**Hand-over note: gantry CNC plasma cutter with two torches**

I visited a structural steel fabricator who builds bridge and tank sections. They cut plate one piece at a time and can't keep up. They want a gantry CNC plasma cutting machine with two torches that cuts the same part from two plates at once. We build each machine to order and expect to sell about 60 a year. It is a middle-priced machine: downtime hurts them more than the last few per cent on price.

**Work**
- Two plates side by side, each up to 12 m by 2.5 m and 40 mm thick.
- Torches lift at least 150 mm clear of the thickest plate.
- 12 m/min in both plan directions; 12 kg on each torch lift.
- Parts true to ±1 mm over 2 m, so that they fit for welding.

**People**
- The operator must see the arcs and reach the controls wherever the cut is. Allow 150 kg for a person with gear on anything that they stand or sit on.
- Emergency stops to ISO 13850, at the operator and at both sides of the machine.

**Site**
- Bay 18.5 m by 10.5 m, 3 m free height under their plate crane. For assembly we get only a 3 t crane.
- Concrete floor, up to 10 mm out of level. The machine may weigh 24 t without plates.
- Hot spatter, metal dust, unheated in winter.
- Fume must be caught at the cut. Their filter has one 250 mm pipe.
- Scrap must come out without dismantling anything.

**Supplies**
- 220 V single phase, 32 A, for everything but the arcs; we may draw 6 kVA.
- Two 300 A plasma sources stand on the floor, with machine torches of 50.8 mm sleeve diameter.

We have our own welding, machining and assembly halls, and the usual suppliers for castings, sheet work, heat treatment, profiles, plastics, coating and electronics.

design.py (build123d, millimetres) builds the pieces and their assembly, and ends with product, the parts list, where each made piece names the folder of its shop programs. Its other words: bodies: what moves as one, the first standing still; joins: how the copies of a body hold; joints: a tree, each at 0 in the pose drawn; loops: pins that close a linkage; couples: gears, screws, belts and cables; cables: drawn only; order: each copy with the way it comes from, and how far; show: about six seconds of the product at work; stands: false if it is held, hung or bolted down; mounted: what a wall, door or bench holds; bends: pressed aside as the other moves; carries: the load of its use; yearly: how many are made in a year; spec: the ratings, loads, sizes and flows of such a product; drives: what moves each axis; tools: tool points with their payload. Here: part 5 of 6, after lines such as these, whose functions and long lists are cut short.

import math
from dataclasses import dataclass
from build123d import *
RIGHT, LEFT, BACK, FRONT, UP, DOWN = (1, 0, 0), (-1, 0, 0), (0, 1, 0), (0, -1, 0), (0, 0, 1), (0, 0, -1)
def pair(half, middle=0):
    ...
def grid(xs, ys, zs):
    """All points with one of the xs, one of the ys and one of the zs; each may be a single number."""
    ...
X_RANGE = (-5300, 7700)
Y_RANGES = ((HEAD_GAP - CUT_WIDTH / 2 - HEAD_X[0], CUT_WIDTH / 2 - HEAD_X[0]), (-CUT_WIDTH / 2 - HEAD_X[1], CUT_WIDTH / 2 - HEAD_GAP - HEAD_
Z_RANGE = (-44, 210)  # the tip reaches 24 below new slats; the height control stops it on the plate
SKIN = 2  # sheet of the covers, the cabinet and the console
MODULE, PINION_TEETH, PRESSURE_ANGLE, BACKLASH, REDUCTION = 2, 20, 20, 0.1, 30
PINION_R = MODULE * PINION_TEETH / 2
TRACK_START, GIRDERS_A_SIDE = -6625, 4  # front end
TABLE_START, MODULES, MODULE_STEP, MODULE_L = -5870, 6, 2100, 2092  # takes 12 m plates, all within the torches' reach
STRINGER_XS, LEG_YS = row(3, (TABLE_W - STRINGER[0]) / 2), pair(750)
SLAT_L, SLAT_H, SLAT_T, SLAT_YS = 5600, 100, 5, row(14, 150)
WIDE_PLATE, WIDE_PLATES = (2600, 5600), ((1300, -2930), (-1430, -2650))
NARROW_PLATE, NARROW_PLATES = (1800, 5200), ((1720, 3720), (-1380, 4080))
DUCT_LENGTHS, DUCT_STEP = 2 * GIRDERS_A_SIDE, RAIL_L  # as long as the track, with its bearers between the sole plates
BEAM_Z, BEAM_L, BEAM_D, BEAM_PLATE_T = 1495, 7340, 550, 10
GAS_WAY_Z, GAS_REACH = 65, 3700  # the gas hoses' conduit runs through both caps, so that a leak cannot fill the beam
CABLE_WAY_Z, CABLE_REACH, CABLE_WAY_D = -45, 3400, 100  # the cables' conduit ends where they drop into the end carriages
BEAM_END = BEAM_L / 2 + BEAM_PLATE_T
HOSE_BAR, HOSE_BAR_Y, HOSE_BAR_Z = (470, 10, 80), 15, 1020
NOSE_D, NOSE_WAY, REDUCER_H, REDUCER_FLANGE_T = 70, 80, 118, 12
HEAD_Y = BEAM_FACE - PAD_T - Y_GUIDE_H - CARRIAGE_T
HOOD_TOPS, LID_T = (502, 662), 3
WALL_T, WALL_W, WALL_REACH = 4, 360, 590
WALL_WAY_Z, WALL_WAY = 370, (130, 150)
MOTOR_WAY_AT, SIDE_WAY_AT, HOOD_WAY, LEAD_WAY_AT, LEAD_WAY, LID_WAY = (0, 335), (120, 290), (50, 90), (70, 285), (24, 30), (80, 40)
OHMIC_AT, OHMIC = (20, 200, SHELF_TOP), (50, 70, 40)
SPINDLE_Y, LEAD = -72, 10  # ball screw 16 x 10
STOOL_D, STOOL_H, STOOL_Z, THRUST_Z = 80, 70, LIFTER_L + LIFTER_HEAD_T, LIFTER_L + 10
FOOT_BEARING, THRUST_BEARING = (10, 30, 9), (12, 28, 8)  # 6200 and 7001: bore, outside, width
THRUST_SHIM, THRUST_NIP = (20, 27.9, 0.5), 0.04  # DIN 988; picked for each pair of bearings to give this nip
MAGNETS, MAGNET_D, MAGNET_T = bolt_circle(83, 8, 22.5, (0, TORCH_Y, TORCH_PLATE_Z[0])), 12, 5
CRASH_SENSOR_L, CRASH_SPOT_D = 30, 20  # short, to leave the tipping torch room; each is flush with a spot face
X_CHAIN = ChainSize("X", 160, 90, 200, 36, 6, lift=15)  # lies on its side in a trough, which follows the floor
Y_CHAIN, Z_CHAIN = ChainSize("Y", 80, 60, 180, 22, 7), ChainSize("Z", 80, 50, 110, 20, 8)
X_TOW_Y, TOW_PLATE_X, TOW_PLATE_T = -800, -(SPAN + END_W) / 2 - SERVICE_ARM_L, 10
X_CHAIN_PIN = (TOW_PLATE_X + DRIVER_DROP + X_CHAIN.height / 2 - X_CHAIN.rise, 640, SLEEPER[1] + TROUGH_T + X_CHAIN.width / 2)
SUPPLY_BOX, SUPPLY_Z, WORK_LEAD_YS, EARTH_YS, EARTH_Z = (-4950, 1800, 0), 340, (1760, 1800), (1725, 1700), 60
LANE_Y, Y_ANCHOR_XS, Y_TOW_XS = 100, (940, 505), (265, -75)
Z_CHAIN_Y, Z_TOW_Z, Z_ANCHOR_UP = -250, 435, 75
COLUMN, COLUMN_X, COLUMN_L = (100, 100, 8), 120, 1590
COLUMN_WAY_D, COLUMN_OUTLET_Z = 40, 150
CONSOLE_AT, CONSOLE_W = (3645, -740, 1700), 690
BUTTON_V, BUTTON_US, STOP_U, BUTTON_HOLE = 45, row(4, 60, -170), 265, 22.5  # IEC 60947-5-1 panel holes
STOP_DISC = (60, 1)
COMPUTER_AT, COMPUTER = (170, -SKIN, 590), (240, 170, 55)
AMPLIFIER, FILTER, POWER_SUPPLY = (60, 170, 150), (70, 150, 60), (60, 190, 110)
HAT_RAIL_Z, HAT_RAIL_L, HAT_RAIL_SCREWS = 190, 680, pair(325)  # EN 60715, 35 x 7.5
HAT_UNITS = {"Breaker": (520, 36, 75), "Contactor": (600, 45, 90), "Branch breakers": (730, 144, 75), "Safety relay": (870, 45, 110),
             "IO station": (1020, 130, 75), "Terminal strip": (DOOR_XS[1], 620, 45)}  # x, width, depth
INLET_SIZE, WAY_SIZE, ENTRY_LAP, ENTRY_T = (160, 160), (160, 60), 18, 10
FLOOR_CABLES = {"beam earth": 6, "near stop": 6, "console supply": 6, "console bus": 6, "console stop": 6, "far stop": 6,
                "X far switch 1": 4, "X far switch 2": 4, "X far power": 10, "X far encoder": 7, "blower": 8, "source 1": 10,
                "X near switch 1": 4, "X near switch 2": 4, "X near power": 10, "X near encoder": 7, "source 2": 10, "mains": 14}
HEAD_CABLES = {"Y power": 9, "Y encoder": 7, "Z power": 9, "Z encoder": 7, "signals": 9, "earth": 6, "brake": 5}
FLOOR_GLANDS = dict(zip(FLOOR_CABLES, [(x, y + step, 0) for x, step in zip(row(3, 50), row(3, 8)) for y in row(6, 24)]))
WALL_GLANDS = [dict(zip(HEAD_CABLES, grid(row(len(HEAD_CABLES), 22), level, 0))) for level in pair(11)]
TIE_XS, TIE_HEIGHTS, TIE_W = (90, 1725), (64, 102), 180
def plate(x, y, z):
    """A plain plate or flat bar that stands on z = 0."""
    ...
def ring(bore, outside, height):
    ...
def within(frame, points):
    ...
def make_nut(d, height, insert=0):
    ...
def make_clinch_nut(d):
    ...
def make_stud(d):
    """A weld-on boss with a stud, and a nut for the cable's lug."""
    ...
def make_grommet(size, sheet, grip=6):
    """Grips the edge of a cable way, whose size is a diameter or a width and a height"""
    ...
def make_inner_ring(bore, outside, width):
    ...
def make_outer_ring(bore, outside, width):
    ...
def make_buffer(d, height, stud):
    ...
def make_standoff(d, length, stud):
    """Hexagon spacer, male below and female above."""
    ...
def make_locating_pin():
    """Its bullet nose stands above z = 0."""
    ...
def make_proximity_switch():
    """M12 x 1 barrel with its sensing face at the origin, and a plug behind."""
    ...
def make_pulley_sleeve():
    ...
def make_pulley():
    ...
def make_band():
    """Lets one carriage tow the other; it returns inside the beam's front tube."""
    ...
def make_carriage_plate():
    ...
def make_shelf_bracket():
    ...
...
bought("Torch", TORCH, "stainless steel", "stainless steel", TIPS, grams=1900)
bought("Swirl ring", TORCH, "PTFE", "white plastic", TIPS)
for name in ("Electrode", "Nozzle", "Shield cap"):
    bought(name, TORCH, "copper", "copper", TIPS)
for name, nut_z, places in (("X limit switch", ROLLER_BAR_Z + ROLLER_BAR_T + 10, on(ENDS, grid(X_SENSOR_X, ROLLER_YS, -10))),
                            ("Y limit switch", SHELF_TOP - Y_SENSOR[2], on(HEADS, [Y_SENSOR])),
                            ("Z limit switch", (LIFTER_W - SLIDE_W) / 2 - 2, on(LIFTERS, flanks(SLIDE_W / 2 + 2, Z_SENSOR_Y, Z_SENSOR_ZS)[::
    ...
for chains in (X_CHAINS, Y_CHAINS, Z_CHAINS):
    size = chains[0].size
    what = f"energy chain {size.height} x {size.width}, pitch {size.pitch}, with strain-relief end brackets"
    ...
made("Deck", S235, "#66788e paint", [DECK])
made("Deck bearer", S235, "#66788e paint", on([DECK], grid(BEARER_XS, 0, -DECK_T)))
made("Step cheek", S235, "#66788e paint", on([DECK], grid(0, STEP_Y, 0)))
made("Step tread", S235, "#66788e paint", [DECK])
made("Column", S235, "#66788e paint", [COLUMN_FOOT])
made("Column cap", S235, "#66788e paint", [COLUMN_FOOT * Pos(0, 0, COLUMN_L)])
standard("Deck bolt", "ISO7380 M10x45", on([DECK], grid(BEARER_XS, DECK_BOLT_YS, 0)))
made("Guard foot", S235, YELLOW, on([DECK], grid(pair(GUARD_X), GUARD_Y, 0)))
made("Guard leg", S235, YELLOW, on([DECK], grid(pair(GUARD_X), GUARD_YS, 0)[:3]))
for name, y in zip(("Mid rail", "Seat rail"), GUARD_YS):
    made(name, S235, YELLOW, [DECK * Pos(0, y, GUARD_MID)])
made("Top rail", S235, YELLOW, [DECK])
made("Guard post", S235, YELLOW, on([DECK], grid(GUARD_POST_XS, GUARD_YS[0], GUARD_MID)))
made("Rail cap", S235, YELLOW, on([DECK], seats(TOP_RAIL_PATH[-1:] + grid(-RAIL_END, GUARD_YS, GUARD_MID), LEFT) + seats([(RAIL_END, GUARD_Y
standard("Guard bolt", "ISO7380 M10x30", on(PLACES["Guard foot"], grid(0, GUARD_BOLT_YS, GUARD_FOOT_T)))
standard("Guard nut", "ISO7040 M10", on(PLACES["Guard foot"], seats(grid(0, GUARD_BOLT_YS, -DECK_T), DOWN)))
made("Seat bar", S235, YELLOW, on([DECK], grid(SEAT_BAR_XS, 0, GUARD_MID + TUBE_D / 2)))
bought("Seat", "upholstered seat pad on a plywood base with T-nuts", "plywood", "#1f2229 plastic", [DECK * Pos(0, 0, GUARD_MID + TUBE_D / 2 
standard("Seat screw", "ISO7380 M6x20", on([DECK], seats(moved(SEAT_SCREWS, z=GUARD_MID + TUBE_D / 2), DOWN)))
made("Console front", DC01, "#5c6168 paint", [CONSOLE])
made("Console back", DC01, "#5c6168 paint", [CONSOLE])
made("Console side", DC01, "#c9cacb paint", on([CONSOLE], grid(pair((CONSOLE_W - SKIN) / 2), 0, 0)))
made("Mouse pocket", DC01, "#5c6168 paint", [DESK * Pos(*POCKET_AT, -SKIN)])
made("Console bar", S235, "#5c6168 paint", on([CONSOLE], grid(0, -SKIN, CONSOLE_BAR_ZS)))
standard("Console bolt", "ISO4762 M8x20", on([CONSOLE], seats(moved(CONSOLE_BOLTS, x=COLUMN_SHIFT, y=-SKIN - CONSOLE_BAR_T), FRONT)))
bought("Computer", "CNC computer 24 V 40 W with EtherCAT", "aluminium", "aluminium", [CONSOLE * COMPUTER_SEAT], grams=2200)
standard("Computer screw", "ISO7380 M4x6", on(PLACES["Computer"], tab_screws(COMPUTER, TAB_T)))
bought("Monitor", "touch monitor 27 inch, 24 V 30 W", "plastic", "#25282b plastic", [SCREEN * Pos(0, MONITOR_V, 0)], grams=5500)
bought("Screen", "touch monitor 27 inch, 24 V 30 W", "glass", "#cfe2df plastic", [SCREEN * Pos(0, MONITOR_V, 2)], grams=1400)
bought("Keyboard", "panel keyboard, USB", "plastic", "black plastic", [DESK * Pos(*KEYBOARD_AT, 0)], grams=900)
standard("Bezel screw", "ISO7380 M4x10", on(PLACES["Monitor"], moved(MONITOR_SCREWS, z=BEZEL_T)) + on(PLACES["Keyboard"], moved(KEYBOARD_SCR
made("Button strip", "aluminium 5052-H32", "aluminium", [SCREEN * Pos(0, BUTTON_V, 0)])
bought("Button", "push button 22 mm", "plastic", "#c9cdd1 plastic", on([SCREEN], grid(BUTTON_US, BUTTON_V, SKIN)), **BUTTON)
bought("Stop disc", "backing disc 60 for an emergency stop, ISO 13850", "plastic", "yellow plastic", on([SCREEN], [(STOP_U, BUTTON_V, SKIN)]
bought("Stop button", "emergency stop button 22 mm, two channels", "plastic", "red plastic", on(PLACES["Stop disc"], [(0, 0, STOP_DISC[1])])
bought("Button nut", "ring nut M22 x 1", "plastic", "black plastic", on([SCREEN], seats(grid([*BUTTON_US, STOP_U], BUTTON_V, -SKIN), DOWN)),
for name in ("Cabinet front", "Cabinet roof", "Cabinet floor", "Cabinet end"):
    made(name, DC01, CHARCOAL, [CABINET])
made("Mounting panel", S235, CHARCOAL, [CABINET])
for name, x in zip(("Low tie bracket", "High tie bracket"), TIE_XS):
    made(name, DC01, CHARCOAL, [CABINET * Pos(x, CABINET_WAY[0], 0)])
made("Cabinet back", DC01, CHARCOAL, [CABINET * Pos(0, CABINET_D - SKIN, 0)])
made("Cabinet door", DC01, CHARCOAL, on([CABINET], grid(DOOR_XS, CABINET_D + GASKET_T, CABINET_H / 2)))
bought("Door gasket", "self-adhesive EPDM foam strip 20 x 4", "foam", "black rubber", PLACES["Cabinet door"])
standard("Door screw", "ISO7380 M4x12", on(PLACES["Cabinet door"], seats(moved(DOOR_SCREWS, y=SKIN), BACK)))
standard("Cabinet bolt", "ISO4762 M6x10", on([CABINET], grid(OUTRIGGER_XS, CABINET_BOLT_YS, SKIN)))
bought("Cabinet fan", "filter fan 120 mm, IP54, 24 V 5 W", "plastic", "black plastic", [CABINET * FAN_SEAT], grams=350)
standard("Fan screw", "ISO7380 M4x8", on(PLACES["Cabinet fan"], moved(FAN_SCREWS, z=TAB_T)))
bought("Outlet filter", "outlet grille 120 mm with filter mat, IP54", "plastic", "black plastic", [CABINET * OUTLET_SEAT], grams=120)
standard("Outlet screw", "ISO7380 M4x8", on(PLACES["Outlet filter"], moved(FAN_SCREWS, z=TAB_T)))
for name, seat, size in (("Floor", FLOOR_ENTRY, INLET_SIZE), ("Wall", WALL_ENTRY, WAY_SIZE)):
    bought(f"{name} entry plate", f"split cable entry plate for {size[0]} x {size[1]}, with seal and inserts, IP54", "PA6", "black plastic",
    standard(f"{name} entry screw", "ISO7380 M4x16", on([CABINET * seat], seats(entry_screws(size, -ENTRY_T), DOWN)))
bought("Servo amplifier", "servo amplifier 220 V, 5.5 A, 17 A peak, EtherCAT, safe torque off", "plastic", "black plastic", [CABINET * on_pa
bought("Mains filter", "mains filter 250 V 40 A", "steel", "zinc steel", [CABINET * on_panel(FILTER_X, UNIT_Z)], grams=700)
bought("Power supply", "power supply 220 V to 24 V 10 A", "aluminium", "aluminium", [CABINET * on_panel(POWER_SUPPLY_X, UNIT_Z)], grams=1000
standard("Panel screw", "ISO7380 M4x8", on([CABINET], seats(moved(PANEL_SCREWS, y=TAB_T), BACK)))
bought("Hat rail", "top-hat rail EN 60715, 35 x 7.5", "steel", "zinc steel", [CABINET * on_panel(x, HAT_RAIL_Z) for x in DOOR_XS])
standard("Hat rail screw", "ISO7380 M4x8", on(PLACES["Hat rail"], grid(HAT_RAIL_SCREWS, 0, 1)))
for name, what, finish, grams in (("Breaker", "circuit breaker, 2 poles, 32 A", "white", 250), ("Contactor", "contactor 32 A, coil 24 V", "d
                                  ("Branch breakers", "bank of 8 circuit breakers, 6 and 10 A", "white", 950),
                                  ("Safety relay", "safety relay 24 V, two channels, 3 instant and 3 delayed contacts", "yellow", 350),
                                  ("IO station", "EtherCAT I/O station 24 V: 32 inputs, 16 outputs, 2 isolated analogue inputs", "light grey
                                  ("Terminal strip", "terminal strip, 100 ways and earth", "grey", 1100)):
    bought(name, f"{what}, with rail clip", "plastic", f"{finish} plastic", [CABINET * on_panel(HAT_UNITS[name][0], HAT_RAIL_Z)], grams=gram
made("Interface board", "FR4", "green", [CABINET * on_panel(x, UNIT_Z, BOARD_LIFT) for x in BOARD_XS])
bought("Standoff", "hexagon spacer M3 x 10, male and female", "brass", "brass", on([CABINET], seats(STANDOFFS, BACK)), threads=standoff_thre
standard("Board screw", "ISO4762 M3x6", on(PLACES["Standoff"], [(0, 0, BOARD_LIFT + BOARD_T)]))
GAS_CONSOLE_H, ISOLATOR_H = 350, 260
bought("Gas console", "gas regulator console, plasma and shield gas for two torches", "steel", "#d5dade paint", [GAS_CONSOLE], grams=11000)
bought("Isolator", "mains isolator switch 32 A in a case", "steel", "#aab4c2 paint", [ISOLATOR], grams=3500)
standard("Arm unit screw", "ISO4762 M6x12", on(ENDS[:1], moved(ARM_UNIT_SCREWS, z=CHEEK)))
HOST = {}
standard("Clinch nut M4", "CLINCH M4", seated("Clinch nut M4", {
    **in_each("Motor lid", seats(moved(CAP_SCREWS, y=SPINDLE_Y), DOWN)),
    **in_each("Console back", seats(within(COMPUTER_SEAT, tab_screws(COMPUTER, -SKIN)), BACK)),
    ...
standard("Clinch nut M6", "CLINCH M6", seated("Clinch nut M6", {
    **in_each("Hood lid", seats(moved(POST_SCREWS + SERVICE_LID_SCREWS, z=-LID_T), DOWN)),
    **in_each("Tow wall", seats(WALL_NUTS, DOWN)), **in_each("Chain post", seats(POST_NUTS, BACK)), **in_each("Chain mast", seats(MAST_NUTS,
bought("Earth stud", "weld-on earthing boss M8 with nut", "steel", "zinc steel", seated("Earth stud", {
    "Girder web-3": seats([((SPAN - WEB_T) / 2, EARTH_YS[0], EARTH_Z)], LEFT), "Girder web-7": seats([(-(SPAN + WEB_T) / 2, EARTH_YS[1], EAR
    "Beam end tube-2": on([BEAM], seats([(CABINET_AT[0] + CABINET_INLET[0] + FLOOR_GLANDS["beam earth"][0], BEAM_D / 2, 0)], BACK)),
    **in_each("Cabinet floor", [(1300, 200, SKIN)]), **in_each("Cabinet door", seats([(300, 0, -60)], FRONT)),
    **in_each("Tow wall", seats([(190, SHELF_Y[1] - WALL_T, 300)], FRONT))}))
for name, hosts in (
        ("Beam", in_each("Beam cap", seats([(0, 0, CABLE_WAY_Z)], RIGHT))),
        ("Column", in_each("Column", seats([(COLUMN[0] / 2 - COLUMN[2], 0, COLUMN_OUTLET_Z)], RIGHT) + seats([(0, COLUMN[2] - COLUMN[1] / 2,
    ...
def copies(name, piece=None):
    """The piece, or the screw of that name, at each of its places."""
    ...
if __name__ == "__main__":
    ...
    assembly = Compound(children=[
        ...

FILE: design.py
        *copies("Pulley sleeve", make_pulley_sleeve()),  # Pulley sleeve
        *copies("Pulley", make_pulley()),  # Pulley
        *copies("Pulley bolt"),  # Pulley bolt
        *copies("Pulley nut", make_nut(12, 10.8, insert=3.6)),  # Pulley nut
        *copies("Band", make_band()),  # Band
        *copies("Stop box", make_stop_box()),  # Stop box
        *copies("Stop box screw"),  # Stop box screw
        *copies("Carriage plate", make_carriage_plate()),  # Carriage plate
        *copies("Y block screw"),  # Y block screw
        *copies("Y buffer", make_buffer(20, 20, 6)),  # Y buffer
        *copies("Band jaw", make_band_jaw()),  # Band jaw
        *copies("Jaw screw"),  # Jaw screw
        *copies("Jaw back", make_jaw_back()),  # Jaw back
        *copies("Jaw back screw"),  # Jaw back screw
        *copies("Knob", make_knob()),  # Knob
        *copies("Knob nut", make_nut(8, 4)),  # Knob nut
        *copies("Shelf bracket", make_shelf_bracket()),  # Shelf bracket
        *copies("Bracket screw"),  # Bracket screw
        *copies("Head spacer", make_standoff(*HEAD_SPACER)),  # Head spacer
        *copies("Head buffer", make_buffer(40, 30, 10)),  # Head buffer
        *copies("Shelf", make_shelf()),  # Shelf
        *copies("Shelf screw"),  # Shelf screw
        *copies("Tow wall", make_tow_wall()),  # Tow wall
        *copies("Wall screw"),  # Wall screw
        *copies("Near hood", make_near_hood()),  # Near hood
        *copies("Far hood", make_far_hood()),  # Far hood
        *copies("Hood lid", make_hood_lid()),  # Hood lid
        *copies("Hood screw"),  # Hood screw
        *copies("Chain post", make_chain_post()),  # Chain post
        *copies("Post screw"),  # Post screw
        *copies("Service lid", make_service_lid()),  # Service lid
        *copies("Torch console", make_torch_console()),  # Torch console
        *copies("Valve block", make_valve_block()),  # Valve block
        *copies("Lid unit screw"),  # Lid unit screw
        *copies("Lid screw"),  # Lid screw
        *copies("Sensor box", make_sensor_box()),  # Sensor box
        *copies("Sensor box screw"),  # Sensor box screw
        *copies("Ohmic sensor", make_wall_unit(OHMIC)),  # Ohmic sensor
        *copies("Ohmic screw"),  # Ohmic screw
        *copies("Pilot lamp", make_button()),  # Pilot lamp
        *copies("Pilot lamp nut", ring(22, 28, 6)),  # Pilot lamp nut
        *copies("Gap switch", make_proximity_switch()),  # Gap switch
        *copies("Gap switch nut", make_nut(12, 4)),  # Gap switch nut
        *copies("Tower stem", make_tower_stem()),  # Tower stem
        *copies("Green lens", ring(0, 60, LAMP_H)),  # Green lens
        *copies("Amber lens", ring(0, 60, LAMP_H)),  # Amber lens
        *copies("Red lens", ring(0, 60, LAMP_H)),  # Red lens
        *copies("Tower nut", make_nut(12, 10.8)),  # Tower nut
        *copies("Lifter body", make_lifter_body()),  # Lifter body
        *copies("Lifter screw"),  # Lifter screw
        *copies("Lifter foot", make_lifter_foot()),  # Lifter foot
        *copies("Foot screw"),  # Foot screw
        *copies("Lifter head", make_lifter_head()),  # Lifter head
        *copies("Head screw"),  # Head screw
        *copies("Z spacer", make_standoff(*Z_SPACER)),  # Z spacer
        *copies("Lower Z buffer", make_buffer(25, 20, 6)),  # Lower Z buffer
        *copies("Upper Z buffer", make_buffer(25, 20, 6)),  # Upper Z buffer
        *copies("Z guide", make_z_guide()),  # Z guide
        *copies("Z guide screw"),  # Z guide screw
        *copies("Z block", make_z_block()),  # Z block
        *copies("Slide", make_slide()),  # Slide
        *copies("Slide screw"),  # Slide screw
        *copies("Ball screw", make_ball_screw()),  # Ball screw
        *copies("Ball nut", make_ball_nut()),  # Ball nut
        *copies("Nut screw"),  # Nut screw
        *copies("Foot bearing inner", make_inner_ring(*FOOT_BEARING)),  # Foot bearing inner
        *copies("Thrust bearing inner", make_inner_ring(*THRUST_BEARING)),  # Thrust bearing inner
        *copies("Foot bearing outer", make_outer_ring(*FOOT_BEARING)),  # Foot bearing outer
        *copies("Thrust bearing outer", make_outer_ring(*THRUST_BEARING)),  # Thrust bearing outer
        *copies("Lock nut", make_lock_nut()),  # Lock nut
        *copies("Thrust shim", ring(*THRUST_SHIM)),  # Thrust shim
        *copies("Coupling", make_coupling()),  # Coupling
        *copies("Motor stool", make_motor_stool()),  # Motor stool
        *copies("Stool screw"),  # Stool screw
        *copies("Spatter cover", make_spatter_cover()),  # Spatter cover
        *copies("Motor cover", make_motor_cover()),  # Motor cover
        *copies("Motor lid", make_motor_lid()),  # Motor lid
        *copies("Motor cap", make_motor_cap()),  # Motor cap
        *copies("Spatter screw"),  # Spatter screw
        *copies("Cover screw"),  # Cover screw
        *copies("Cap screw"),  # Cap screw
        *copies("Neck", make_neck()),  # Neck
        *copies("Torch plate", make_torch_plate()),  # Torch plate
        *copies("Neck screw"),  # Neck screw
        *copies("Torch arm", make_torch_arm()),  # Torch arm
        *copies("Arm screw"),  # Arm screw
        *copies("Magnet", ring(0, MAGNET_D, MAGNET_T)),  # Magnet
        *copies("Locating pin", make_locating_pin()),  # Locating pin
        *copies("Breakaway collar", make_breakaway_collar()),  # Breakaway collar
        *copies("Collar screw"),  # Collar screw
        *copies("Chain mast", make_chain_mast()),  # Chain mast
        *copies("Mast screw"),  # Mast screw
        *copies("Torch", make_torch()),  # Torch
        *copies("Swirl ring", make_swirl_ring()),  # Swirl ring
        *copies("Electrode", make_electrode()),  # Electrode
        *copies("Nozzle", make_nozzle()),  # Nozzle
        *copies("Shield cap", make_shield_cap()),  # Shield cap
        *copies("X limit switch", make_proximity_switch()),  # X limit switch
        *copies("X limit switch nut", make_nut(12, 4)),  # X limit switch nut
        *copies("Y limit switch", make_proximity_switch()),  # Y limit switch
        *copies("Y limit switch nut", make_nut(12, 4)),  # Y limit switch nut
        *copies("Z limit switch", make_proximity_switch()),  # Z limit switch
        *copies("Z limit switch nut", make_nut(12, 4)),  # Z limit switch nut
        *copies("Crash switch", ring(0, 12, CRASH_SENSOR_L)),  # Crash switch
        *copies("Crash switch nut", make_nut(12, 4)),  # Crash switch nut
        *copies("X chain link", make_chain_link(X_CHAIN)),  # X chain link
        *copies("X chain pin", make_chain_pin(X_CHAIN)),  # X chain pin
        *copies("X chain anchor", make_chain_anchor(X_CHAIN)),  # X chain anchor
        *copies("X chain driver", make_chain_driver(X_CHAIN)),  # X chain driver
        *copies("X anchor screw"),  # X anchor screw
        *copies("X driver screw", make_shoulder_screw()),  # X driver screw
        *copies("Y chain link", make_chain_link(Y_CHAIN)),  # Y chain link
        *copies("Y chain pin", make_chain_pin(Y_CHAIN)),  # Y chain pin
        *copies("Y chain anchor", make_chain_anchor(Y_CHAIN)),  # Y chain anchor
        *copies("Y chain driver", make_chain_driver(Y_CHAIN)),  # Y chain driver
        *copies("Y anchor screw"),  # Y anchor screw
        *copies("Y driver screw"),  # Y driver screw
        *copies("Z chain link", make_chain_link(Z_CHAIN)),  # Z chain link
        *copies("Z chain pin", make_chain_pin(Z_CHAIN)),  # Z chain pin
        *copies("Z chain anchor", make_chain_anchor(Z_CHAIN)),  # Z chain anchor
        *copies("Z chain driver", make_chain_driver(Z_CHAIN)),  # Z chain driver
        *copies("Z anchor screw"),  # Z anchor screw
        *copies("Z driver screw"),  # Z driver screw
        *copies("Deck", make_deck()),  # Deck
        *copies("Deck bearer", make_deck_bearer()),  # Deck bearer
        *copies("Step cheek", make_step_cheek()),  # Step cheek
        *copies("Step tread", make_step_tread()),  # Step tread
        *copies("Column", make_column()),  # Column
        *copies("Column cap", make_column_cap()),  # Column cap
        *copies("Deck bolt"),  # Deck bolt
        *copies("Guard foot", make_guard_foot()),  # Guard foot
        *copies("Guard leg", make_guard_leg()),  # Guard leg
        *copies("Mid rail", make_mid_rail()),  # Mid rail
        *copies("Seat rail", make_seat_rail()),  # Seat rail
        *copies("Top rail", make_top_rail()),  # Top rail
        *copies("Guard post", make_guard_post()),  # Guard post
        *copies("Rail cap", make_rail_cap()),  # Rail cap
        *copies("Guard bolt"),  # Guard bolt
        *copies("Guard nut", make_nut(10, 8.4, insert=3)),  # Guard nut
        *copies("Seat bar", make_seat_bar()),  # Seat bar
        *copies("Seat", make_seat()),  # Seat
        *copies("Seat screw"),  # Seat screw
        *copies("Console front", make_console_front()),  # Console front
        *copies("Console back", make_console_back()),  # Console back
        *copies("Console side", make_console_side()),  # Console side
        *copies("Mouse pocket", make_mouse_pocket()),  # Mouse pocket
        *copies("Console bar", make_console_bar()),  # Console bar
        *copies("Console bolt"),  # Console bolt
        *copies("Computer", make_wall_unit(COMPUTER)),  # Computer
        *copies("Computer screw"),  # Computer screw
        *copies("Monitor", make_monitor()),  # Monitor
        *copies("Screen", plate(*GLASS)),  # Screen
        *copies("Keyboard", make_keyboard()),  # Keyboard
        *copies("Bezel screw"),  # Bezel screw
        *copies("Button strip", make_button_strip()),  # Button strip
        *copies("Button", make_button()),  # Button
        *copies("Stop disc", ring(BUTTON_HOLE, *STOP_DISC)),  # Stop disc
        *copies("Stop button", make_button(mushroom=True)),  # Stop button
        *copies("Button nut", ring(22, 28, 6)),  # Button nut
        *copies("Cabinet front", make_cabinet_front()),  # Cabinet front
        *copies("Cabinet roof", make_cabinet_roof()),  # Cabinet roof
        *copies("Cabinet floor", make_cabinet_floor()),  # Cabinet floor
        *copies("Cabinet end", make_cabinet_end()),  # Cabinet end
        *copies("Mounting panel", make_mounting_panel()),  # Mounting panel
        *copies("Low tie bracket", make_low_tie_bracket()),  # Low tie bracket
        *copies("High tie bracket", make_high_tie_bracket()),  # High tie bracket
        *copies("Cabinet back", make_cabinet_back()),  # Cabinet back
        *copies("Cabinet door", make_cabinet_door()),  # Cabinet door
        *copies("Door gasket", make_door_gasket()),  # Door gasket
        *copies("Door screw"),  # Door screw
        *copies("Cabinet bolt"),  # Cabinet bolt
        *copies("Cabinet fan", make_filter_grille(38)),  # Cabinet fan
        *copies("Fan screw"),  # Fan screw
        *copies("Outlet filter", make_filter_grille(12)),  # Outlet filter
        *copies("Outlet screw"),  # Outlet screw
        *copies("Floor entry plate", make_entry_plate(INLET_SIZE, FLOOR_CABLES, FLOOR_GLANDS)),  # Floor entry plate
        *copies("Floor entry screw"),  # Floor entry screw
        *copies("Wall entry plate", make_entry_plate(WAY_SIZE, HEAD_CABLES, *WALL_GLANDS)),  # Wall entry plate
        *copies("Wall entry screw"),  # Wall entry screw
        *copies("Servo amplifier", make_wall_unit(AMPLIFIER)),  # Servo amplifier
        *copies("Mains filter", make_wall_unit(FILTER)),  # Mains filter
        *copies("Power supply", make_wall_unit(POWER_SUPPLY)),  # Power supply
        *copies("Panel screw"),  # Panel screw
        *copies("Hat rail", make_hat_rail()),  # Hat rail
        *copies("Hat rail screw"),  # Hat rail screw
        *copies("Breaker", make_hat_unit("Breaker")),  # Breaker
        *copies("Contactor", make_hat_unit("Contactor")),  # Contactor
        *copies("Safety relay", make_hat_unit("Safety relay")),  # Safety relay
        *copies("Branch breakers", make_hat_unit("Branch breakers")),  # Branch breakers
        *copies("IO station", make_hat_unit("IO station")),  # IO station
        *copies("Terminal strip", make_hat_unit("Terminal strip")),  # Terminal strip
        *copies("Interface board", make_interface_board()),  # Interface board
        *copies("Standoff", make_standoff(*BOARD_SPACER)),  # Standoff
        *copies("Board screw"),  # Board screw
        *copies("Gas console", make_arm_unit(GAS_CONSOLE_H)),  # Gas console
        *copies("Isolator", make_arm_unit(ISOLATOR_H)),  # Isolator
        *copies("Arm unit screw"),  # Arm unit screw
        *copies("Clinch nut M4", make_clinch_nut(4)),  # Clinch nut M4
        *copies("Clinch nut M6", make_clinch_nut(6)),  # Clinch nut M6
        *copies("Earth stud", make_stud(8)),  # Earth stud
        *copies("Beam grommet", make_grommet(CABLE_WAY_D, BEAM_PLATE_T)),  # Beam grommet
        *copies("Column grommet", make_grommet(COLUMN_WAY_D, COLUMN[2])),  # Column grommet
        *copies("Tow grommet", make_grommet(WALL_WAY, WALL_T)),  # Tow grommet
        *copies("Hood grommet", make_grommet(HOOD_WAY, SKIN)),  # Hood grommet
        *copies("Lead grommet", make_grommet(LEAD_WAY, SKIN, grip=2)),  # Lead grommet
        *copies("Lid grommet", make_grommet(LID_WAY, LID_T)),  # Lid grommet
    ])


# ---------------------------------------------------------------- Bodies, joints and drives

def share(index, count, *pieces):
    """The copies of these pieces that belong to one of count like sub-assemblies."""
    return [f"{name}-{k + 1}" for name in pieces for each in [len(PLACES[name]) // count] for k in range(index * each, (index + 1) * each)]


def every(*pieces):
    return share(0, 1, *pieces)


def between(first, last):
    """The pieces from first to last in the list of pieces."""
    names = list(PIECES)
    return names[names.index(first):names.index(last) + 1]


def toward(frame, way):
    return (frame * Pos(way)).position - frame.position


def hinge(name, parent, frame):
    return {"name": name, "type": "hinge", "on": parent, "moves": name, "at": frame.position, "axis": toward(frame, UP)}


def slide(name, parent, body, at, axis, travel):
    return {"name": name, "type": "slide", "on": parent, "moves": body, "at": at, "axis": axis, "range": travel}


BODY_OF = {}


def carried_by(body, names):
    BODY_OF.update(dict.fromkeys(names, body))


# Each Y range is whole while the other carriage is parked at its own end; the controller and the gap switch keep the two apart
JOINTS, COUPLES = [slide("X", "frame", "gantry", ENDS[0].position, BACK, X_RANGE) | {"lifts_off": True}], []  # its weight keeps the gantry on its rails
carried_by("gantry", every(*between("Outer side", "Arm unit screw")))
carried_by("frame", every("X chain anchor", "X anchor screw"))

for k, n in enumerate((1, 2)):
    carried_by(f"carriage {n}", share(k + 2, 4, *between("Drive plate", "Reducer screw")))
    carried_by(f"carriage {n}", share(k, 2, *between("Carriage plate", "Cap screw"), "Y block", "Y drive spring", "Y reducer", "Y motor", "Y motor screw", "Z motor", "Z motor screw",
                                      *between("Y limit switch", "Z limit switch nut"), "Y chain driver", "Y driver screw", "Z chain anchor", "Z anchor screw"))
    carried_by(f"slide {n}", share(k, 2, "Z block", "Slide", "Slide screw", "Ball nut", "Nut screw", *between("Neck", "Shield cap"), "Crash switch", "Crash switch nut", "Z chain driver", "Z driver screw"))
    JOINTS += [slide(f"Y{n}", "gantry", f"carriage {n}", PLACES["Y block"][4 * k].position, RIGHT, Y_RANGES[k]),
               slide(f"Z{n}", f"carriage {n}", f"slide {n}", PLACES["Z block"][2 * k].position, UP, Z_RANGE)]
carried_by("carriage 1", every("Near hood", "Torch console", *between("Gap switch", "Tower nut")))
carried_by("carriage 2", every("Far hood", "Valve block", "Pilot lamp", "Pilot lamp nut"))
BODY_OF.update({name: BODY_OF.get(host, "frame") for name, host in HOST.items()})


def nearest(piece, frame):
    places = PLACES[piece]
    return f"{piece}-{min(range(len(places)), key=lambda k: (places[k].position - frame.position).length) + 1}"


for k, (name, axis, parent, sense) in enumerate((("X near", "X", "gantry", 1), ("X far", "X", "gantry", -1), ("Y1", "Y1", "carriage 1", -1), ("Y2", "Y2", "carriage 2", -1))):
    sun = share(k % 2, 2, f"{axis[0]} sun shaft")
    carried_by(f"{name} pinion", share(k, 4, "Reducer output", "Key", "Pinion", "Pinion set screw") + (share(k, 2, "End washer", "End screw") if axis == "X" else []))
    carried_by(f"{name} rotor", sun + share(k % 2, 2, f"{axis[0]} rotor"))
    JOINTS += [hinge(f"{name} pinion", parent, REDUCERS[k]), hinge(f"{name} rotor", parent, REDUCERS[k] * Pos(0, 0, REDUCER_H))]
    COUPLES += [{"follows": f"{name} pinion", "drive": axis, "ratio": sense * math.degrees(1 / PINION_R), "between": [f"Pinion-{k + 1}", nearest(f"{axis[0]} rack", DRIVES[k])], "unit": True},
                {"follows": f"{name} rotor", "drive": f"{name} pinion", "ratio": REDUCTION, "between": [*sun, f"Reducer output-{k + 1}"], "unit": True}]
for k, n in enumerate((1, 2)):
    carried_by(f"Z{n} screw", share(k, 2, "Ball screw", "Foot bearing inner", "Thrust bearing inner", "Lock nut", "Coupling", "Z rotor"))
    carried_by(f"band pulley {n}", [f"Pulley-{n}"])
    JOINTS += [hinge(f"Z{n} screw", f"carriage {n}", SPINDLES[k] * Pos(0, 0, THRUST_Z)), hinge(f"band pulley {n}", "gantry", PULLEYS[k])]
    COUPLES += [{"follows": f"Z{n} screw", "drive": f"Z{n}", "ratio": -360 / LEAD, "between": [f"Ball screw-{n}", f"Ball nut-{n}"], "unit": True}]
for k, n in enumerate((1, 2, 3, 4)):
    carried_by(f"wheel {n}", share(k, 4, "Wheel", "Wheel bearing outer", "Circlip"))
    carried_by(f"side roller {n}", [f"Side roller-{n}"])
    carried_by(f"belt roller {n}", [f"Belt roller-{n}"])
    JOINTS += [hinge(f"wheel {n}", "gantry", WHEELS[k]), hinge(f"side roller {n}", "gantry", PLACES["Side roller"][k]), hinge(f"belt roller {n}", "gantry", BELT_AXLES[k])]
    COUPLES += [{"follows": f"wheel {n}", "drive": "X", "between": [f"Wheel-{n}", nearest("Rail", WHEELS[k])], "friction": True},
                {"follows": f"side roller {n}", "drive": "X", "between": [f"Side roller-{n}", nearest("Rail", ROLLERS[k])], "friction": True},
                {"follows": f"belt roller {n}", "drive": "X", "between": [f"Belt roller-{n}", "Duct cover-1"], "friction": True}]  # wrapped by the belt, their rims run at the gantry's speed
TOWING = ("gantry", "carriage 1", "carriage 2", "slide 1", "slide 2")
for chain, towing in zip(CHAINS, TOWING):
    JOINTS += chain.joints()
    carried_by(towing, [nearest(f"{chain.size.name} chain pin", pin) for pin in chain.driver_pins])
    for link in range(len(chain.links)):
        carried_by(chain.body(link), chain.copies(link))
BODIES = {body: [name for name, carrier in BODY_OF.items() if carrier == body] for body in ["frame", *[joint["moves"] for joint in JOINTS]]}


def servo_drive(joint, motor, newton_metres, newtons_per_newton_metre, overload, speed, **more):
    """Nine tenths of the motor's torque reach the axis; overload is the amplifier's current limit."""
    rated = round(0.9 * newton_metres * newtons_per_newton_metre, -1)
    return {"joint": joint, "by": [f"{joint[0]} motor-{motor}", f"{joint[0]} rotor-{motor}"], "rated": rated, "peak": overload * rated, "speed": speed, **more}


RACK_GAIN, SCREW_GAIN = 1000 * REDUCTION / PINION_R, 2000 * math.pi / LEAD
RACK_OVERLOAD, SCREW_OVERLOAD = 1.5, 3  # the pinions' keys and teeth set the lower limit
SERVO_DRIVES = [servo_drive("X", 1, 2 * 2.4, RACK_GAIN, RACK_OVERLOAD, 200),
                *[servo_drive(f"Y{n}", n, 1.3, RACK_GAIN, RACK_OVERLOAD, 200) for n in (1, 2)],
                *[servo_drive(f"Z{n}", n, 1.9, SCREW_GAIN, SCREW_OVERLOAD, 420, brake=True) for n in (1, 2)]]


# ---------------------------------------------------------------- Joins

def joined(how, these, those):
    """Each of these to each of those."""
    return [[a, b, how] for a in these for b in those]


def paired(how, piece, carrier):
    """Each copy of the piece to the copy of the carrier that it belongs to."""
    count = len(PLACES[carrier])
    return [join for k in range(count) for join in joined(how, share(k, count, piece), share(k, count, carrier))]


def welds(*pairs):
    return [[a, b, "weld"] for a, b in pairs]


END_GIRDERS = (1, GIRDERS_A_SIDE, GIRDERS_A_SIDE + 1, 2 * GIRDERS_A_SIDE)
DUCTS, SLEEPERS, TROUGHS, ROOFS = every("Duct half"), every("Sleeper"), every("Trough"), every("Deck roof", "Carriage roof")
# All welds are MAG fillet or butt welds, stitched on covers and tight on the duct. A weldment is welded wherever its pieces meet; the main seams are listed
JOINS = [join for piece, carrier in (
    ("Sole plate", "Bottom flange"), ("Girder web", "Bottom flange"), ("Girder rib", "Girder web"), ("Top flange", "Girder web"),
    ("Table foot", "Table leg"), ("Table leg", "Stringer"), ("Duct half", "Duct grating"),
    ("Beam seat", "Outer side"), ("Beam seat", "Inner side"), ("Roller bar", "Outer side"), ("Roller bar", "Inner side"), ("Service arm", "Outer side"),
    ("Wheel stiffener", "Outer side"), ("Wheel stiffener", "Inner side"), ("Bed ledge", "Outer side"), ("Bed ledge", "Inner side"), ("Car end", "Car shell"), ("Car mouth", "Car shell"),
    ("Car cheek", "Car shell"), ("Car end", "Car cheek"), ("Mouth cheek", "Car mouth"),
    ("Beam tube", "Beam floor"), ("Beam tube", "Beam top"), ("Beam floor end", "Beam floor"), ("Beam top end", "Beam top"),
    ("Beam end tube", "Beam floor end"), ("Beam end tube", "Beam top end"), ("Beam end tube", "Beam cap"), ("Edge strip", "Beam top"), ("Y limit dog", "Edge strip"),
    ("Tray side", "Beam top"), ("Motor lid", "Motor cover"), ("Deck bearer", "Deck"), ("Step cheek", "Deck"), ("Step cheek", "Step tread"), ("Column", "Deck"), ("Column cap", "Column"),
    ("Guard post", "Mid rail"), ("Guard post", "Top rail"), ("Seat rail", "Top rail"), ("Low tie bracket", "Cabinet floor"), ("High tie bracket", "Cabinet floor"),
    ("Console side", "Console front"), ("Console side", "Console back"), ("Mouse pocket", "Console front"), ("Console bar", "Console back"),
    *[(wall, face) for wall in ("Cabinet roof", "Cabinet floor", "Cabinet end") for face in ("Cabinet front", "Cabinet back")], ("Mounting panel", "Cabinet front"),
) for join in paired("weld", piece, carrier)]
for k, girder in enumerate(END_GIRDERS):
    JOINS += welds((f"Rail stop-{k + 1}", f"Girder web-{girder}"), (f"Rail stop-{k + 1}", f"Top flange-{girder}"), (f"X limit dog-{k + 1}", f"Top flange-{girder}"))
for k in range(MODULES):
    partitions, pans, carriers = (share(k, MODULES, piece) for piece in ("Partition", "Floor pan", "Slat carrier"))
    JOINS += joined("weld", partitions, pans + share(k, MODULES, "Top bar")) + joined("weld", carriers, [partitions[0], partitions[-1]])
    JOINS += welds(*zip(share(k, MODULES, "Stringer"), pans[::2])) + joined("rests", share(k, MODULES, "Slat"), carriers)
for k in range(DUCT_LENGTHS):
    JOINS += welds(DUCTS[2 * k:2 * k + 2]) + joined("weld", DUCTS[2 * k:2 * k + 2], every("Duct bearer")[k:k + 2])
for piece, size in (("Wide work plate", WIDE_PLATE), ("Narrow work plate", NARROW_PLATE)):
    for name, place in zip(every(piece), PLACES[piece]):
        JOINS += joined("rests", [name], [slat for slat, at in zip(every("Slat"), PLACES["Slat"]) if abs(at.position.Y - place.position.Y) < size[1] / 2 - SLAT_T])
for k, trough in enumerate(TROUGHS):
    JOINS += joined("weld", [trough], SLEEPERS[4 * k:4 * k + 4])
for k in (0, 1):
    JOINS += joined("weld", ROOFS[2 * k:2 * k + 2], share(k, 2, "Outer side", "Inner side"))
JOINS += joined("weld", every("Duct end"), DUCTS[:2]) + joined("weld", every("Duct outlet"), DUCTS[-2:]) + welds(*zip(every("Belt bar"), every("Duct end", "Duct outlet")))
JOINS += joined("rests", every("Duct cover"), DUCTS + every("Duct grating"))  # and is clamped at both ends
IN_LINE = [every("Stringer")[::len(STRINGER_XS)], share(0, 2, "Girder web"), share(1, 2, "Girder web")]
for bar, neighbours in zip(every("Splice bar"), [two for line in IN_LINE for two in zip(line, line[1:])]):
    JOINS += joined("weld", [bar], neighbours)
JOINS += joined("weld", every("Beam rib")[1:-1], every("Beam tube")) + joined("weld", ["Beam rib-10"], share(0, 2, "Beam end tube")) + joined("weld", ["Beam rib-1"], share(1, 2, "Beam end tube"))
JOINS += joined("weld", every("Guide pad") + every("Beam end tube")[::2], ["Beam tube-1"]) + joined("weld", every("Beam end tube")[1::2], ["Beam tube-2"]) + welds(("Outrigger-1", "Beam top-1"), ("Outrigger-2", "Beam top end-1"))
JOINS += welds(("Y stop-1", "Beam end tube-3"), ("Y stop-2", "Beam end tube-1"), ("Hood lid-1", "Near hood-1"), ("Hood lid-2", "Far hood-1"),
               ("Tow plate-1", "Service arm-2"), ("Hose bar-1", "Outer side-2"), ("Anchor plate-1", nearest("Trough", PLACES["Anchor plate"][0])))
JOINS += welds(*zip(every("Guard leg", "Top rail"), sorted(2 * every("Guard foot"))), *zip(every("Guard leg"), every("Mid rail", "Seat rail", "Mid rail")),
               *zip(every("Rail cap"), every("Top rail", "Mid rail", "Seat rail", "Mid rail"))) + joined("weld", every("Seat bar"), every("Mid rail", "Seat rail"))
JOINS += joined("weld", every("Console bar"), every("Console side"))
JOINS += paired("weld", "Beam rib", "Gas conduit") + paired("weld", "Beam rib", "Cable conduit") + welds(every("Gas conduit"), every("Cable conduit"))
JOINS += welds(*zip(every("Gas conduit"), every("Beam cap")[::-1]), *zip(share(0, 2, "Guide pad"), share(1, 2, "Guide pad")))
JOINS += [[bush, conduit, "press"] for bush, conduit in zip(every("Conduit bush"), every("Gas conduit", "Cable conduit"))]
JOINS += [[name, HOST[name], "press"] for name in every("Clinch nut M4", "Clinch nut M6")] + welds(*[(name, HOST[name]) for name in every("Earth stud")])
JOINS += [join for piece, carrier in (("Wheel bearing outer", "Wheel"), ("Drive bush", "Drive bar"), ("Dowel", "Beam seat"),
                                      ("Foot bearing outer", "Lifter foot"), ("Locating pin", "Torch arm")) for join in paired("press", piece, carrier)]
JOINS += paired("clamp", "X sun shaft", "X rotor") + paired("clamp", "Y sun shaft", "Y rotor") + paired("clamp", "Coupling", "Ball screw") + paired("clamp", "Coupling", "Z rotor")
JOINS += paired("glue", "Floor anchor", "Sole plate")  # the anchor is bonded into the concrete, and its nut clamps the plate
JOINS += paired("glue", "Preload bolt", "Drive shaft") + [[stop, bar, "glue"] for stop, bar in zip(every("Back stop"), every("Drive bar")[1::2])]  # thread locker keeps these settings
# Every other screw on the gantry that has no lock nut is set with medium thread locker, which is not listed
JOINS += paired("glue", "Magnet", "Torch arm") + paired("magnet", "Magnet", "Breakaway collar") + paired("glue", "Door gasket", "Cabinet door")
JOINS += [[f"{name}-1", nearest("Hat rail", PLACES[name][0]), "clamp"] for name in HAT_UNITS]  # by their own spring clips
JOINS += joined("weld", every("Work stud"), [nearest("Stringer", PLACES["Work stud"][0])])


# ---------------------------------------------------------------- Order of assembly

def put(names, way=UP, travel=300, frame=WORLD):
    return [{"put": names, "from": toward(frame, way), "travel": travel}]


def singly(names, *how):
    return [step for name in names for step in put([name], *how)]


def alternately(names, *how):
    """For pieces that butt against each other in a line."""
    return put(names[::2], *how) + put(names[1::2], *how)


def driven(names, travel=90):
    """Screws, nuts and plugs, each along its own axis."""
    steps = {}
    for name in names:
        piece, _, number = name.rpartition("-")
        steps.setdefault((piece, *(round(v, 5) for v in toward(PLACES[piece][int(number) - 1], UP))), []).append(name)
    return [{"put": alike, "from": key[1:], "travel": travel} for key, alike in steps.items()]


def group(name, steps, *how):
    """A sub-assembly that is built aside and then put on as one."""
    return [{"group": name, "steps": steps}, *put([f"@{name}"], *how)]


def fittings(*hosts, travel=20):
    """The clinch nuts and earth studs of these copies."""
    return driven([name for name, host in HOST.items() if host in hosts and "grommet" not in name], travel)


def grommets(*hosts):
    """They go in once welding and painting are done."""
    return driven([name for name, host in HOST.items() if host in hosts and "grommet" in name], 20)


def fitted(name, *how):
    """A copy that gets its fittings on the bench."""
    return group(f"fitted {name.lower()}", put([name]) + fittings(name), *how)


def track_order():
    splices = every("Splice bar")[MODULES - 1:]
    return (put(every("Sole plate")) + alternately(every("Bottom flange")) + alternately(every("Girder web"), UP, 400) + put(every("Girder rib"), UP, 400)
            + alternately(every("Top flange")) + put(every("Rail stop"), UP, 500) + driven(every("Jack nut", "Jack screw", "Floor anchor")) + alternately(every("Rail"))
            + alternately(share(0, 2, "X rack"), RIGHT) + alternately(share(1, 2, "X rack"), LEFT)
            + put(share(0, 2, "Fishplate"), LEFT) + put(share(1, 2, "Fishplate"), RIGHT) + driven(every("X rack screw", "Fishplate screw"))
            + put(every("Rail clamp", "X limit dog")) + driven(every("Clamp bolt")) + fittings(*every("Girder web"), travel=400)
            + put(splices[:GIRDERS_A_SIDE - 1], LEFT) + put(splices[GIRDERS_A_SIDE - 1:], RIGHT))


def table_order():
    steps = []
    for k in range(MODULES):
        frame = put(share(k, MODULES, "Slat carrier")) + put(share(k, MODULES, "Partition"), DOWN) + put(share(k, MODULES, "Top bar"))
        for piece in ("Floor pan", "Stringer", "Table leg", "Table foot"):
            frame += put(share(k, MODULES, piece), DOWN)
        steps += group(f"table module {k + 1}", frame + driven(share(k, MODULES, "Table leveller nut")) + put(share(k, MODULES, "Table leveller"), DOWN), UP, 900)
    for k, bearer in enumerate(every("Duct bearer")):
        left, right = share(k, DUCT_LENGTHS + 1, "Bearer nut")
        feet = driven(share(k, DUCT_LENGTHS + 1, "Duct leveller nut")) + put(share(k, DUCT_LENGTHS + 1, "Duct leveller"), DOWN)
        steps += group(f"duct bearer {k + 1}", put([bearer]) + put([left], LEFT, 80) + put([right], RIGHT, 80) + feet, UP, 800)
    return (steps + put(every("Slat")) + put(SLEEPERS) + singly(DUCTS + TROUGHS, UP, 800) + alternately(every("Duct grating"), UP, 800)
            + put(every("Duct end", "Duct outlet", "Anchor plate"), UP, 800) + put(every("Belt bar", "Supply box"), UP, 800) + put(every("Arc divider"), BACK)
            + put(every("Splice bar")[:MODULES - 1], LEFT, 100) + driven(every("Work stud", "Divider screw")))


def drive_order(k):
    frame, axis = DRIVES[k], "XY"[k // 2]
    own, geared = (lambda *pieces: share(k, 4, *pieces)), (lambda *pieces: share(k % 2, 2, *[f"{axis} {piece}" for piece in pieces]))
    bars, bushes = own("Drive bar"), own("Drive bush")
    steps = put(own("Drive plate")) + put(own("Drive shaft"), LEFT, 200, frame) + driven(own("Shaft set screw"))
    for side, way in enumerate((LEFT, RIGHT)):
        steps += group(f"drive bar {2 * k + side + 1}", put([bars[side]]) + put(bushes[2 * side:2 * side + 2], way, 40, frame), way, 100, frame)
    steps += put(geared("drive spring"), LEFT, 60, frame) + put(own("Spring cap"), LEFT, 30, frame) + driven(own("Preload bolt", "Mesh lock nut", "Mesh screw", "Back stop"))
    steps += put(geared("reducer", "sun shaft") + own("Reducer output"), UP, 150) + driven(own("Reducer screw", "Key"), 30) + put(own("Pinion"), DOWN, 60) + driven(own("Pinion set screw"), 20)
    if axis == "X":
        steps += driven(share(k, 2, "End washer", "End screw"), 30)
    return steps + put(geared("motor", "rotor"), UP, 60) + driven(geared("motor screw"), 150)


def by_the_wheel_bay(piece, n):
    return [{"put": [f"{piece}-{n + 1}"], "path": [(0, 0, 50), (0, -math.copysign(120, PLACES[piece][n].position.Y), 0), (0, 0, -200)]}]


def end_carriage_order(k):
    frame, own = ENDS[k], lambda *pieces: share(k, 2, *pieces)
    steps = put(own("Outer side")) + singly(ROOFS[2 * k:2 * k + 2] + own("Roller bar", "Wheel stiffener", "Bed ledge"), LEFT, 300, frame) + put(own("Inner side"), LEFT, 100, frame)
    steps += put(own("Beam seat")) + put(own("Service arm"), RIGHT, 100, frame)
    if k == 0:
        for n, stud in enumerate(every("Roller stud", "Eccentric stud")):
            steps += put([stud, f"Side roller-{n + 1}"], DOWN, 80) + by_the_wheel_bay("Roller nut", n)
    for n in (2 * k, 2 * k + 1):
        steps += by_the_wheel_bay("X limit switch nut", n) + by_the_wheel_bay("X limit switch", n)
        wheel, (inner, outer) = put(share(n, 4, "Wheel")), (share(2 * n + side, 8, "Axle spacer", "Axle shim") for side in (0, 1))
        for bearing in (2 * n, 2 * n + 1):
            wheel += put(share(bearing, 8, "Wheel bearing inner", "Wheel bearing outer"), RIGHT, 80, frame)
        steps += group(f"wheel {n + 1}", wheel + put(share(n, 4, "Circlip"), RIGHT, 30, frame) + singly(inner, LEFT, 60, frame) + singly(outer, RIGHT, 60, frame), DOWN, 260)
    steps += put(own("Axle"), RIGHT, 850, frame) + put(own("Keeper plate"), RIGHT, 550, frame) + driven(own("Keeper screw"))
    drive = drive_order(k) + put(own("Drive bed"), DOWN, 120) + driven(share(k, 4, "Drive screw"), 300)
    steps += group(f"X drive {k + 1}", drive, DOWN, 400) + driven(own("Bed screw")) + put(own("Hatch", "Hand cover"), RIGHT, 550, frame) + put(own("Scraper"), DOWN, 150)
    steps += driven(own("Hatch screw", "Hand cover screw", "Scraper screw", "X buffer"))
    car = put(every("Car shell")) + put(every("Car cheek"), DOWN) + put(every("Car end"), LEFT, 400) + singly(every("Car mouth", "Mouth cheek"), LEFT)
    for n in range(len(BELT_AXLES)):
        car += put(share(n, len(BELT_AXLES), "Belt roller sleeve", "Belt roller"), DOWN)
    car += driven(every("Belt roller bolt"), 380)
    tow = put(every("Tow plate", "Hose bar"), LEFT) + put(every("X chain driver", "Blower"), RIGHT) + driven(every("X driver screw"))
    return steps + (tow if k else group("suction car", car, LEFT)) + driven(own("Fume screw"), 500)


def beam_order():
    steps = put(every("Beam floor")) + put(every("Beam floor end")) + put(every("Beam tube")) + put(every("Beam end tube")) + put(every("Beam rib"))
    steps += driven(every("Gas conduit", "Cable conduit"), GAS_REACH)
    steps += put(every("Beam top")) + put(every("Beam top end")) + put(["Beam cap-1"], RIGHT) + put(["Beam cap-2"], LEFT) + put(every("Edge strip", "Tray side")) + put(every("Y limit dog"))
    steps += singly(every("Guide pad", "Y stop"), FRONT) + put(every("Outrigger"), BACK) + fittings("Beam end tube-2") + grommets(*every("Beam cap"))
    steps += driven(every("Conduit bush"), 320) + singly(every("Y guide", "Short Y guide"), FRONT) + alternately(every("Y rack"))
    steps += driven(every("Y guide screw", "Y rack screw"))
    for k in (2, 3, 0, 1):
        steps += put(share(k, 4, "Y block"), RIGHT, BEAM_L)
    steps += put(every("Face plate"), FRONT) + put(["Pulley fork-1", "Stop box-1"], RIGHT) + put(["Pulley fork-2", "Stop box-2"], LEFT) + driven(every("Face screw", "Fork screw", "Stop box screw"))
    for k in (0, 1):
        steps += put(share(k, 2, "Pulley sleeve", "Pulley"), FRONT)
    return steps + driven(every("Pulley bolt", "Pulley nut"), 160)


def lifter_order(k):
    own = lambda *pieces: share(k, 2, *pieces)
    steps = put(own("Lifter body")) + put(own("Z guide"), FRONT) + driven(own("Z guide screw"), 150) + singly(own("Z block"), UP, 650) + put(own("Slide"), FRONT) + driven(own("Slide screw"))
    steps += group(f"lifter foot {k + 1}", put(own("Lifter foot")) + put(own("Foot bearing inner", "Foot bearing outer")) + driven(own("Lower Z buffer")), DOWN) + driven(own("Foot screw"))
    steps += put(own("Ball screw", "Ball nut"), UP, 650) + driven(own("Nut screw"), 520) + put(own("Lifter head")) + driven(own("Head screw"))
    for bearing in (2 * k, 2 * k + 1):
        steps += put(share(bearing, 4, "Thrust bearing inner", "Thrust bearing outer"))
    steps += driven(own("Lock nut")) + singly(own("Thrust shim", "Motor stool")) + driven(own("Stool screw")) + put(own("Coupling")) + put(own("Z motor", "Z rotor"))
    return steps + driven(own("Z motor screw", "Z limit switch nut", "Z limit switch"), 220)


def carriage_order(k):
    own = lambda *pieces: share(k, 2, *pieces)
    front = put(own("Carriage plate")) + singly(own("Shelf bracket", "Band jaw", "Jaw back"), BACK) + driven(own("Bracket screw", "Jaw screw", "Jaw back screw", "Knob nut", "Knob", "Y buffer", "Head spacer", "Head buffer"))
    steps = group(f"carriage plate {k + 1}", front, FRONT) + driven(own("Y block screw")) + put(own("Shelf")) + driven(own("Shelf screw", "Y limit switch nut", "Y limit switch"))
    steps += group(f"Y drive {k + 1}", drive_order(k + 2)) + driven(share(k + 2, 4, "Drive screw"), 300)
    steps += fitted(*own("Tow wall")) + grommets(*own("Tow wall")) + put(own("Sensor box", "Ohmic sensor")) + driven(own("Wall screw", "Sensor box screw", "Ohmic screw"), 300)
    steps += group(f"lifter {k + 1}", lifter_order(k), FRONT) + driven(own("Lifter screw"), 150) + [{"put": own("Z spacer"), "path": [(0, 0, -12), (0, -80, 0)]}]
    steps += driven(own("Upper Z buffer")) + put(own("Spatter cover"), FRONT) + driven(own("Spatter screw")) + put(own("Neck"), FRONT)
    holder = put(own("Torch arm")) + put(own("Magnet", "Locating pin", "Torch plate")) + driven(own("Arm screw", "Crash switch nut", "Crash switch"))
    steps += group(f"torch holder {k + 1}", holder, FRONT) + driven(own("Neck screw"))
    torch = put(own("Torch", "Swirl ring", "Electrode", "Nozzle", "Shield cap")) + put(own("Breakaway collar")) + driven(own("Collar screw"))
    steps += group(f"torch {k + 1}", torch) + fitted(*own("Chain mast")) + driven(own("Mast screw"), 160)
    steps += group(f"motor cover {k + 1}", put(own("Motor cover")) + fitted(*own("Motor lid")) + put(own("Motor cap")) + driven(own("Cap screw"), 130), UP, 320) + driven(own("Cover screw"))
    sheets = [every("Near hood", "Far hood")[k], *own("Hood lid")]
    wrap = singly(sheets) + fittings(*sheets) + grommets(*sheets)
    if k == 0:
        wrap += [{"put": every("Gap switch"), "path": [(60, 0, 0), (0, 0, -200)]}] + driven(every("Gap switch nut"))
    else:
        wrap += driven(every("Pilot lamp", "Pilot lamp nut"), 60)
    steps += group(f"hood {k + 1}", wrap, UP, 320) + driven(own("Hood screw"))
    unit = singly([*own("Service lid"), every("Torch console", "Valve block")[k]]) + driven(own("Lid unit screw"))
    return steps + group(f"service lid {k + 1}", unit) + fitted(*own("Chain post")) + driven(own("Post screw", "Lid screw"), 280)


def cabinet_order():
    shell = put(every("Cabinet front")) + put(every("Mounting panel"), BACK, 420) + fitted("Cabinet floor-1", BACK, 420)
    shell += put(every("Low tie bracket", "High tie bracket"), BACK, 420) + fitted("Cabinet end-1", BACK, 420)
    shell += fitted("Cabinet roof-1", BACK, 420) + fitted("Cabinet back-1", BACK, 420)
    shell += put(every("Floor entry plate"), DOWN) + put(every("Wall entry plate"), LEFT) + driven(every("Floor entry screw", "Wall entry screw", "Outlet filter", "Outlet screw"))
    steps = group("cabinet", shell, UP, 700) + driven(every("Cabinet bolt")) + put(every("Cabinet fan"), RIGHT) + driven(every("Fan screw"))
    steps += put(every("Servo amplifier", "Mains filter", "Power supply"), BACK, 420) + driven(every("Panel screw", "Standoff"), 420)
    steps += put(every("Interface board"), BACK, 420) + driven(every("Board screw"), 420)
    for rail, units in zip(every("Hat rail"), (every(*HAT_UNITS)[:-1], every("Terminal strip"))):
        steps += group(rail.lower(), put([rail]) + singly(units, RIGHT, HAT_RAIL_L), BACK, 420)
    steps += driven(every("Hat rail screw"), 420)
    for door, gasket in zip(every("Cabinet door"), every("Door gasket")):
        steps += group(f"fitted {door.lower()}", put([door]) + fittings(door) + put([gasket], FRONT), BACK)
    return steps + driven(every("Door screw"))


def platform_order():
    deck = put(every("Deck")) + put(every("Deck bearer", "Step cheek"), DOWN) + put(every("Step tread"), DOWN) + singly(every("Column", "Column cap")) + grommets("Column-1")
    guard = put(every("Guard foot")) + put(every("Guard leg")) + put(every("Mid rail", "Seat rail")) + put(every("Guard post")) + put(every("Top rail"), UP, 1000) + driven(every("Rail cap"))
    guard += put(every("Seat bar"), BACK) + put(every("Seat"), BACK) + driven(every("Seat screw"))
    housing = put(every("Console front")) + fittings("Console front-1") + put(every("Mouse pocket"), DOWN, 200, DESK) + fitted("Console back-1", BACK, 500)
    housing += put(every("Console bar"), LEFT, CONSOLE_W) + put(["Console side-1"], LEFT) + put(["Console side-2"], RIGHT)
    steps = group("deck", deck, FRONT, 900) + driven(every("Deck bolt")) + group("console", housing, FRONT, 1100) + driven(every("Console bolt"))
    steps += put(every("Computer"), FRONT) + driven(every("Computer screw"), 300)
    steps += put(every("Button strip"), UP, 100, SCREEN) + driven(every("Stop disc", "Button", "Stop button", "Button nut"), 60)
    steps += put(every("Monitor", "Screen"), UP, 100, SCREEN) + put(every("Keyboard"), UP, 100, DESK) + driven(every("Bezel screw"))
    return steps + group("guardrail", guard) + driven(every("Guard bolt", "Guard nut"), 160) + put(every("Gas console", "Isolator")) + driven(every("Arm unit screw"), 380)


def chain_order():
    steps = put(every("X chain anchor", "Y chain anchor", "Y chain driver")) + put(every("Z chain anchor", "Z chain driver"), FRONT)
    steps += driven(every("X anchor screw", *[f"{axis} {end} screw" for axis in "YZ" for end in ("anchor", "driver")]))
    links, pins = (every(*[f"{axis} chain {part}" for axis in "XYZ"]) for part in ("link", "pin"))
    return steps + [{"put": names, "in_place": "opened"} for names in (links[::2], links[1::2], pins)]


ORDER = track_order() + table_order()
for k, side in enumerate(("near", "far")):
    ORDER += group(f"{side} end carriage", end_carriage_order(k), UP, 500)
ORDER += [{"put": every("Duct cover"), "in_place": "threaded"}] + put(every("Belt clamp")) + driven(every("Belt screw"))
ORDER += group("beam", beam_order()) + driven(every("Beam bolt", "Dowel"), 400) + carriage_order(0) + carriage_order(1) + [{"put": every("Band"), "in_place": "threaded"}]
ORDER += put(every(*between("Tower stem", "Red lens"))) + driven(every("Tower nut"), 30) + cabinet_order() + platform_order() + chain_order()
ORDER += put(every("Wide work plate"), FRONT, 7000) + put(every("Narrow work plate"), BACK, 9000)


# ---------------------------------------------------------------- Cables and hoses

def laid(body, d, corners, frame=WORLD):
    """Points and directions along straight legs, with the corners rounded from eight diameters away, or from as far as the legs allow."""
    line = [Vector(p) for p in within(frame, corners)]
    legs = [b - a for a, b in zip(line, line[1:])]
    room = [leg.length * (0.95 if k in (0, len(legs) - 1) else 0.49) for k, leg in enumerate(legs)]
    ways = [leg.normalized() for leg in legs]
    points = [[body, line[0], ways[0]]]
    for k, corner in enumerate(line[1:-1]):
        cut = min(8 * d, room[k], room[k + 1])
        points += [[body, corner - ways[k] * cut, ways[k]], [body, corner + ways[k + 1] * cut, ways[k + 1]]]
    return points + [[body, line[-1], ways[-1]]]


def threaded(chain, shift):
    """Through the middle of each link, shifted sideways into its own lane."""
    return [[chain.body(k), (link * Pos(chain.size.pitch / 2, 0, 0)).position + Vector(shift), toward(link, RIGHT)] for k, link in enumerate(chain.links)]


def cable(d, finish, *stretches):
    return {"d": d, "finish": finish, "through": [point for stretch in stretches for point in stretch]}


def plug(place, size, socket, across=0):
    """The mouth of the lower (-1), middle (0) or upper (1) plug of a wall unit."""
    return within(place, [(across, socket * size[1] / 3, size[2])])[0]


def terminal(name, across=0, up=0):
    return within(PLACES[name][0], [(-across, up, HAT_UNITS[name][2])])[0]


def motor_plug(place, servo, socket):
    return within(place, [servo.sockets(45)[socket], servo.sockets()[socket]])


def earth_stud(host, out=50):
    """The way onto the end of that copy's earth stud."""
    return next(within(place, [(0, 0, 24 + out), (0, 0, 24)]) for name, place in zip(every("Earth stud"), PLACES["Earth stud"]) if HOST[name] == host)


def dropped(start, y, z):
    """Out of a plug in the cabinet, and down to that height."""
    return [start, (start[0], y, start[2]), (start[0], y, z)]


def patch(a, b, d=4, finish="blue plastic", y=500):
    return cable(d, finish, laid("gantry", d, [a, (a[0], y, a[2]), (b[0], y, b[2]), b]))


BLACK, ORANGE, GREEN, PALE, EARTH = "black rubber", "#d9691e plastic", "#2f8f4e plastic", "#b9bcc0 plastic", "#9cc42c plastic"
SAFETY, MOTOR_LEADS = "yellow plastic", (("power", ORANGE), ("encoder", GREEN))
AMPLIFIERS = dict(zip(("Y2", "Z2", "Y1", "Z1", "X far", "X near"), PLACES["Servo amplifier"]))
LOWER_RUN, UPPER_RUN = Y_CHAINS[0].anchor.position.Z, Y_CHAINS[0].driver.position.Z - BEAM_Z
CONDUIT_Z = BEAM_Z + CABLE_WAY_Z


def to_carriage(k, d, lane, corners):
    """From the last of the corners, which lies behind the lane, into the beam's chain and through it."""
    x, y = (770 + lane / 2, 670 - lane / 2)[k], LANE_Y + lane
    return laid("gantry", d, [*corners, (x, *corners[-1][1:]), (x, y, LOWER_RUN), (Y_ANCHOR_XS[k], y, LOWER_RUN)]) + threaded(Y_CHAINS[k], (0, lane, 0))


def into_hood(k, d, lane, x, z, corners):
    """From the chain's driver down through the tow wall's two windows."""
    y = LANE_Y - HEAD_Y + lane
    return laid(f"carriage {k + 1}", d, [(Y_TOW_XS[k], y, UPPER_RUN), (x, y, UPPER_RUN), (x, y, z), *corners], HEADS[k])


def down_to_torch(k, d, lane, corners):
    return threaded(Z_CHAINS[k], (lane, 0, 0)) + laid(f"slide {k + 1}", d, [(lane, Z_CHAIN_Y, Z_TOW_Z), (lane, Z_CHAIN_Y, 330), *corners], LIFTERS[k])


def from_floor(d, lane):
    """From the supply box through the long chain."""
    out, (x, y, z) = SUPPLY_BOX[0] - lane, X_CHAIN_PIN
    way = [(out, SUPPLY_BOX[1] - 135, SUPPLY_Z), (out, SUPPLY_BOX[1] - 350, SUPPLY_Z), (x, y + 600, SUPPLY_Z + 60 + lane), (x, y + 280, z + lane), (x, y, z + lane)]
    return laid("frame", d, way) + threaded(X_CHAINS[0], (0, 0, lane))


def up_the_far_end(d, lane, y, z):
    """From the long chain up past the hose bar."""
    x, _, low = X_CHAINS[0].driver.position
    return [(x, X_TOW_Y, low + lane), (x, X_TOW_Y + 400, low + lane), *grid(x + 70 + lane, HOSE_BAR_Y - d / 2, pair(310, HOSE_BAR_Z)), (x + 70 + lane, y, z)]


def through_the_floor(name, start, z):
    """From a plug over the tie bracket, out through that cable's gland, and down to that height."""
    x, y, floor = within(CABINET * FLOOR_ENTRY, [FLOOR_GLANDS[name]])[0]
    run = floor + TIE_HEIGHTS[1] + 1 + FLOOR_CABLES[name] / 2
    return [*dropped(start, y, run), (x, y, run), (x, y, z)]


def into_the_beam(name, start, y, z):
    """Round the near end into the beam, y and z from the middle of its cable conduit."""
    across, behind, _ = FLOOR_GLANDS[name]
    out, low = BEAM_END + 55 + behind / 3, CONDUIT_Z - 115 + across / 4
    way = through_the_floor(name, start, low)
    return [*way, (out, way[-1][1], low), (out, y, low), (out, y, CONDUIT_Z + z)]


def floor_cable(name, finish, corners):
    return cable(FLOOR_CABLES[name], finish, laid("gantry", FLOOR_CABLES[name], corners))
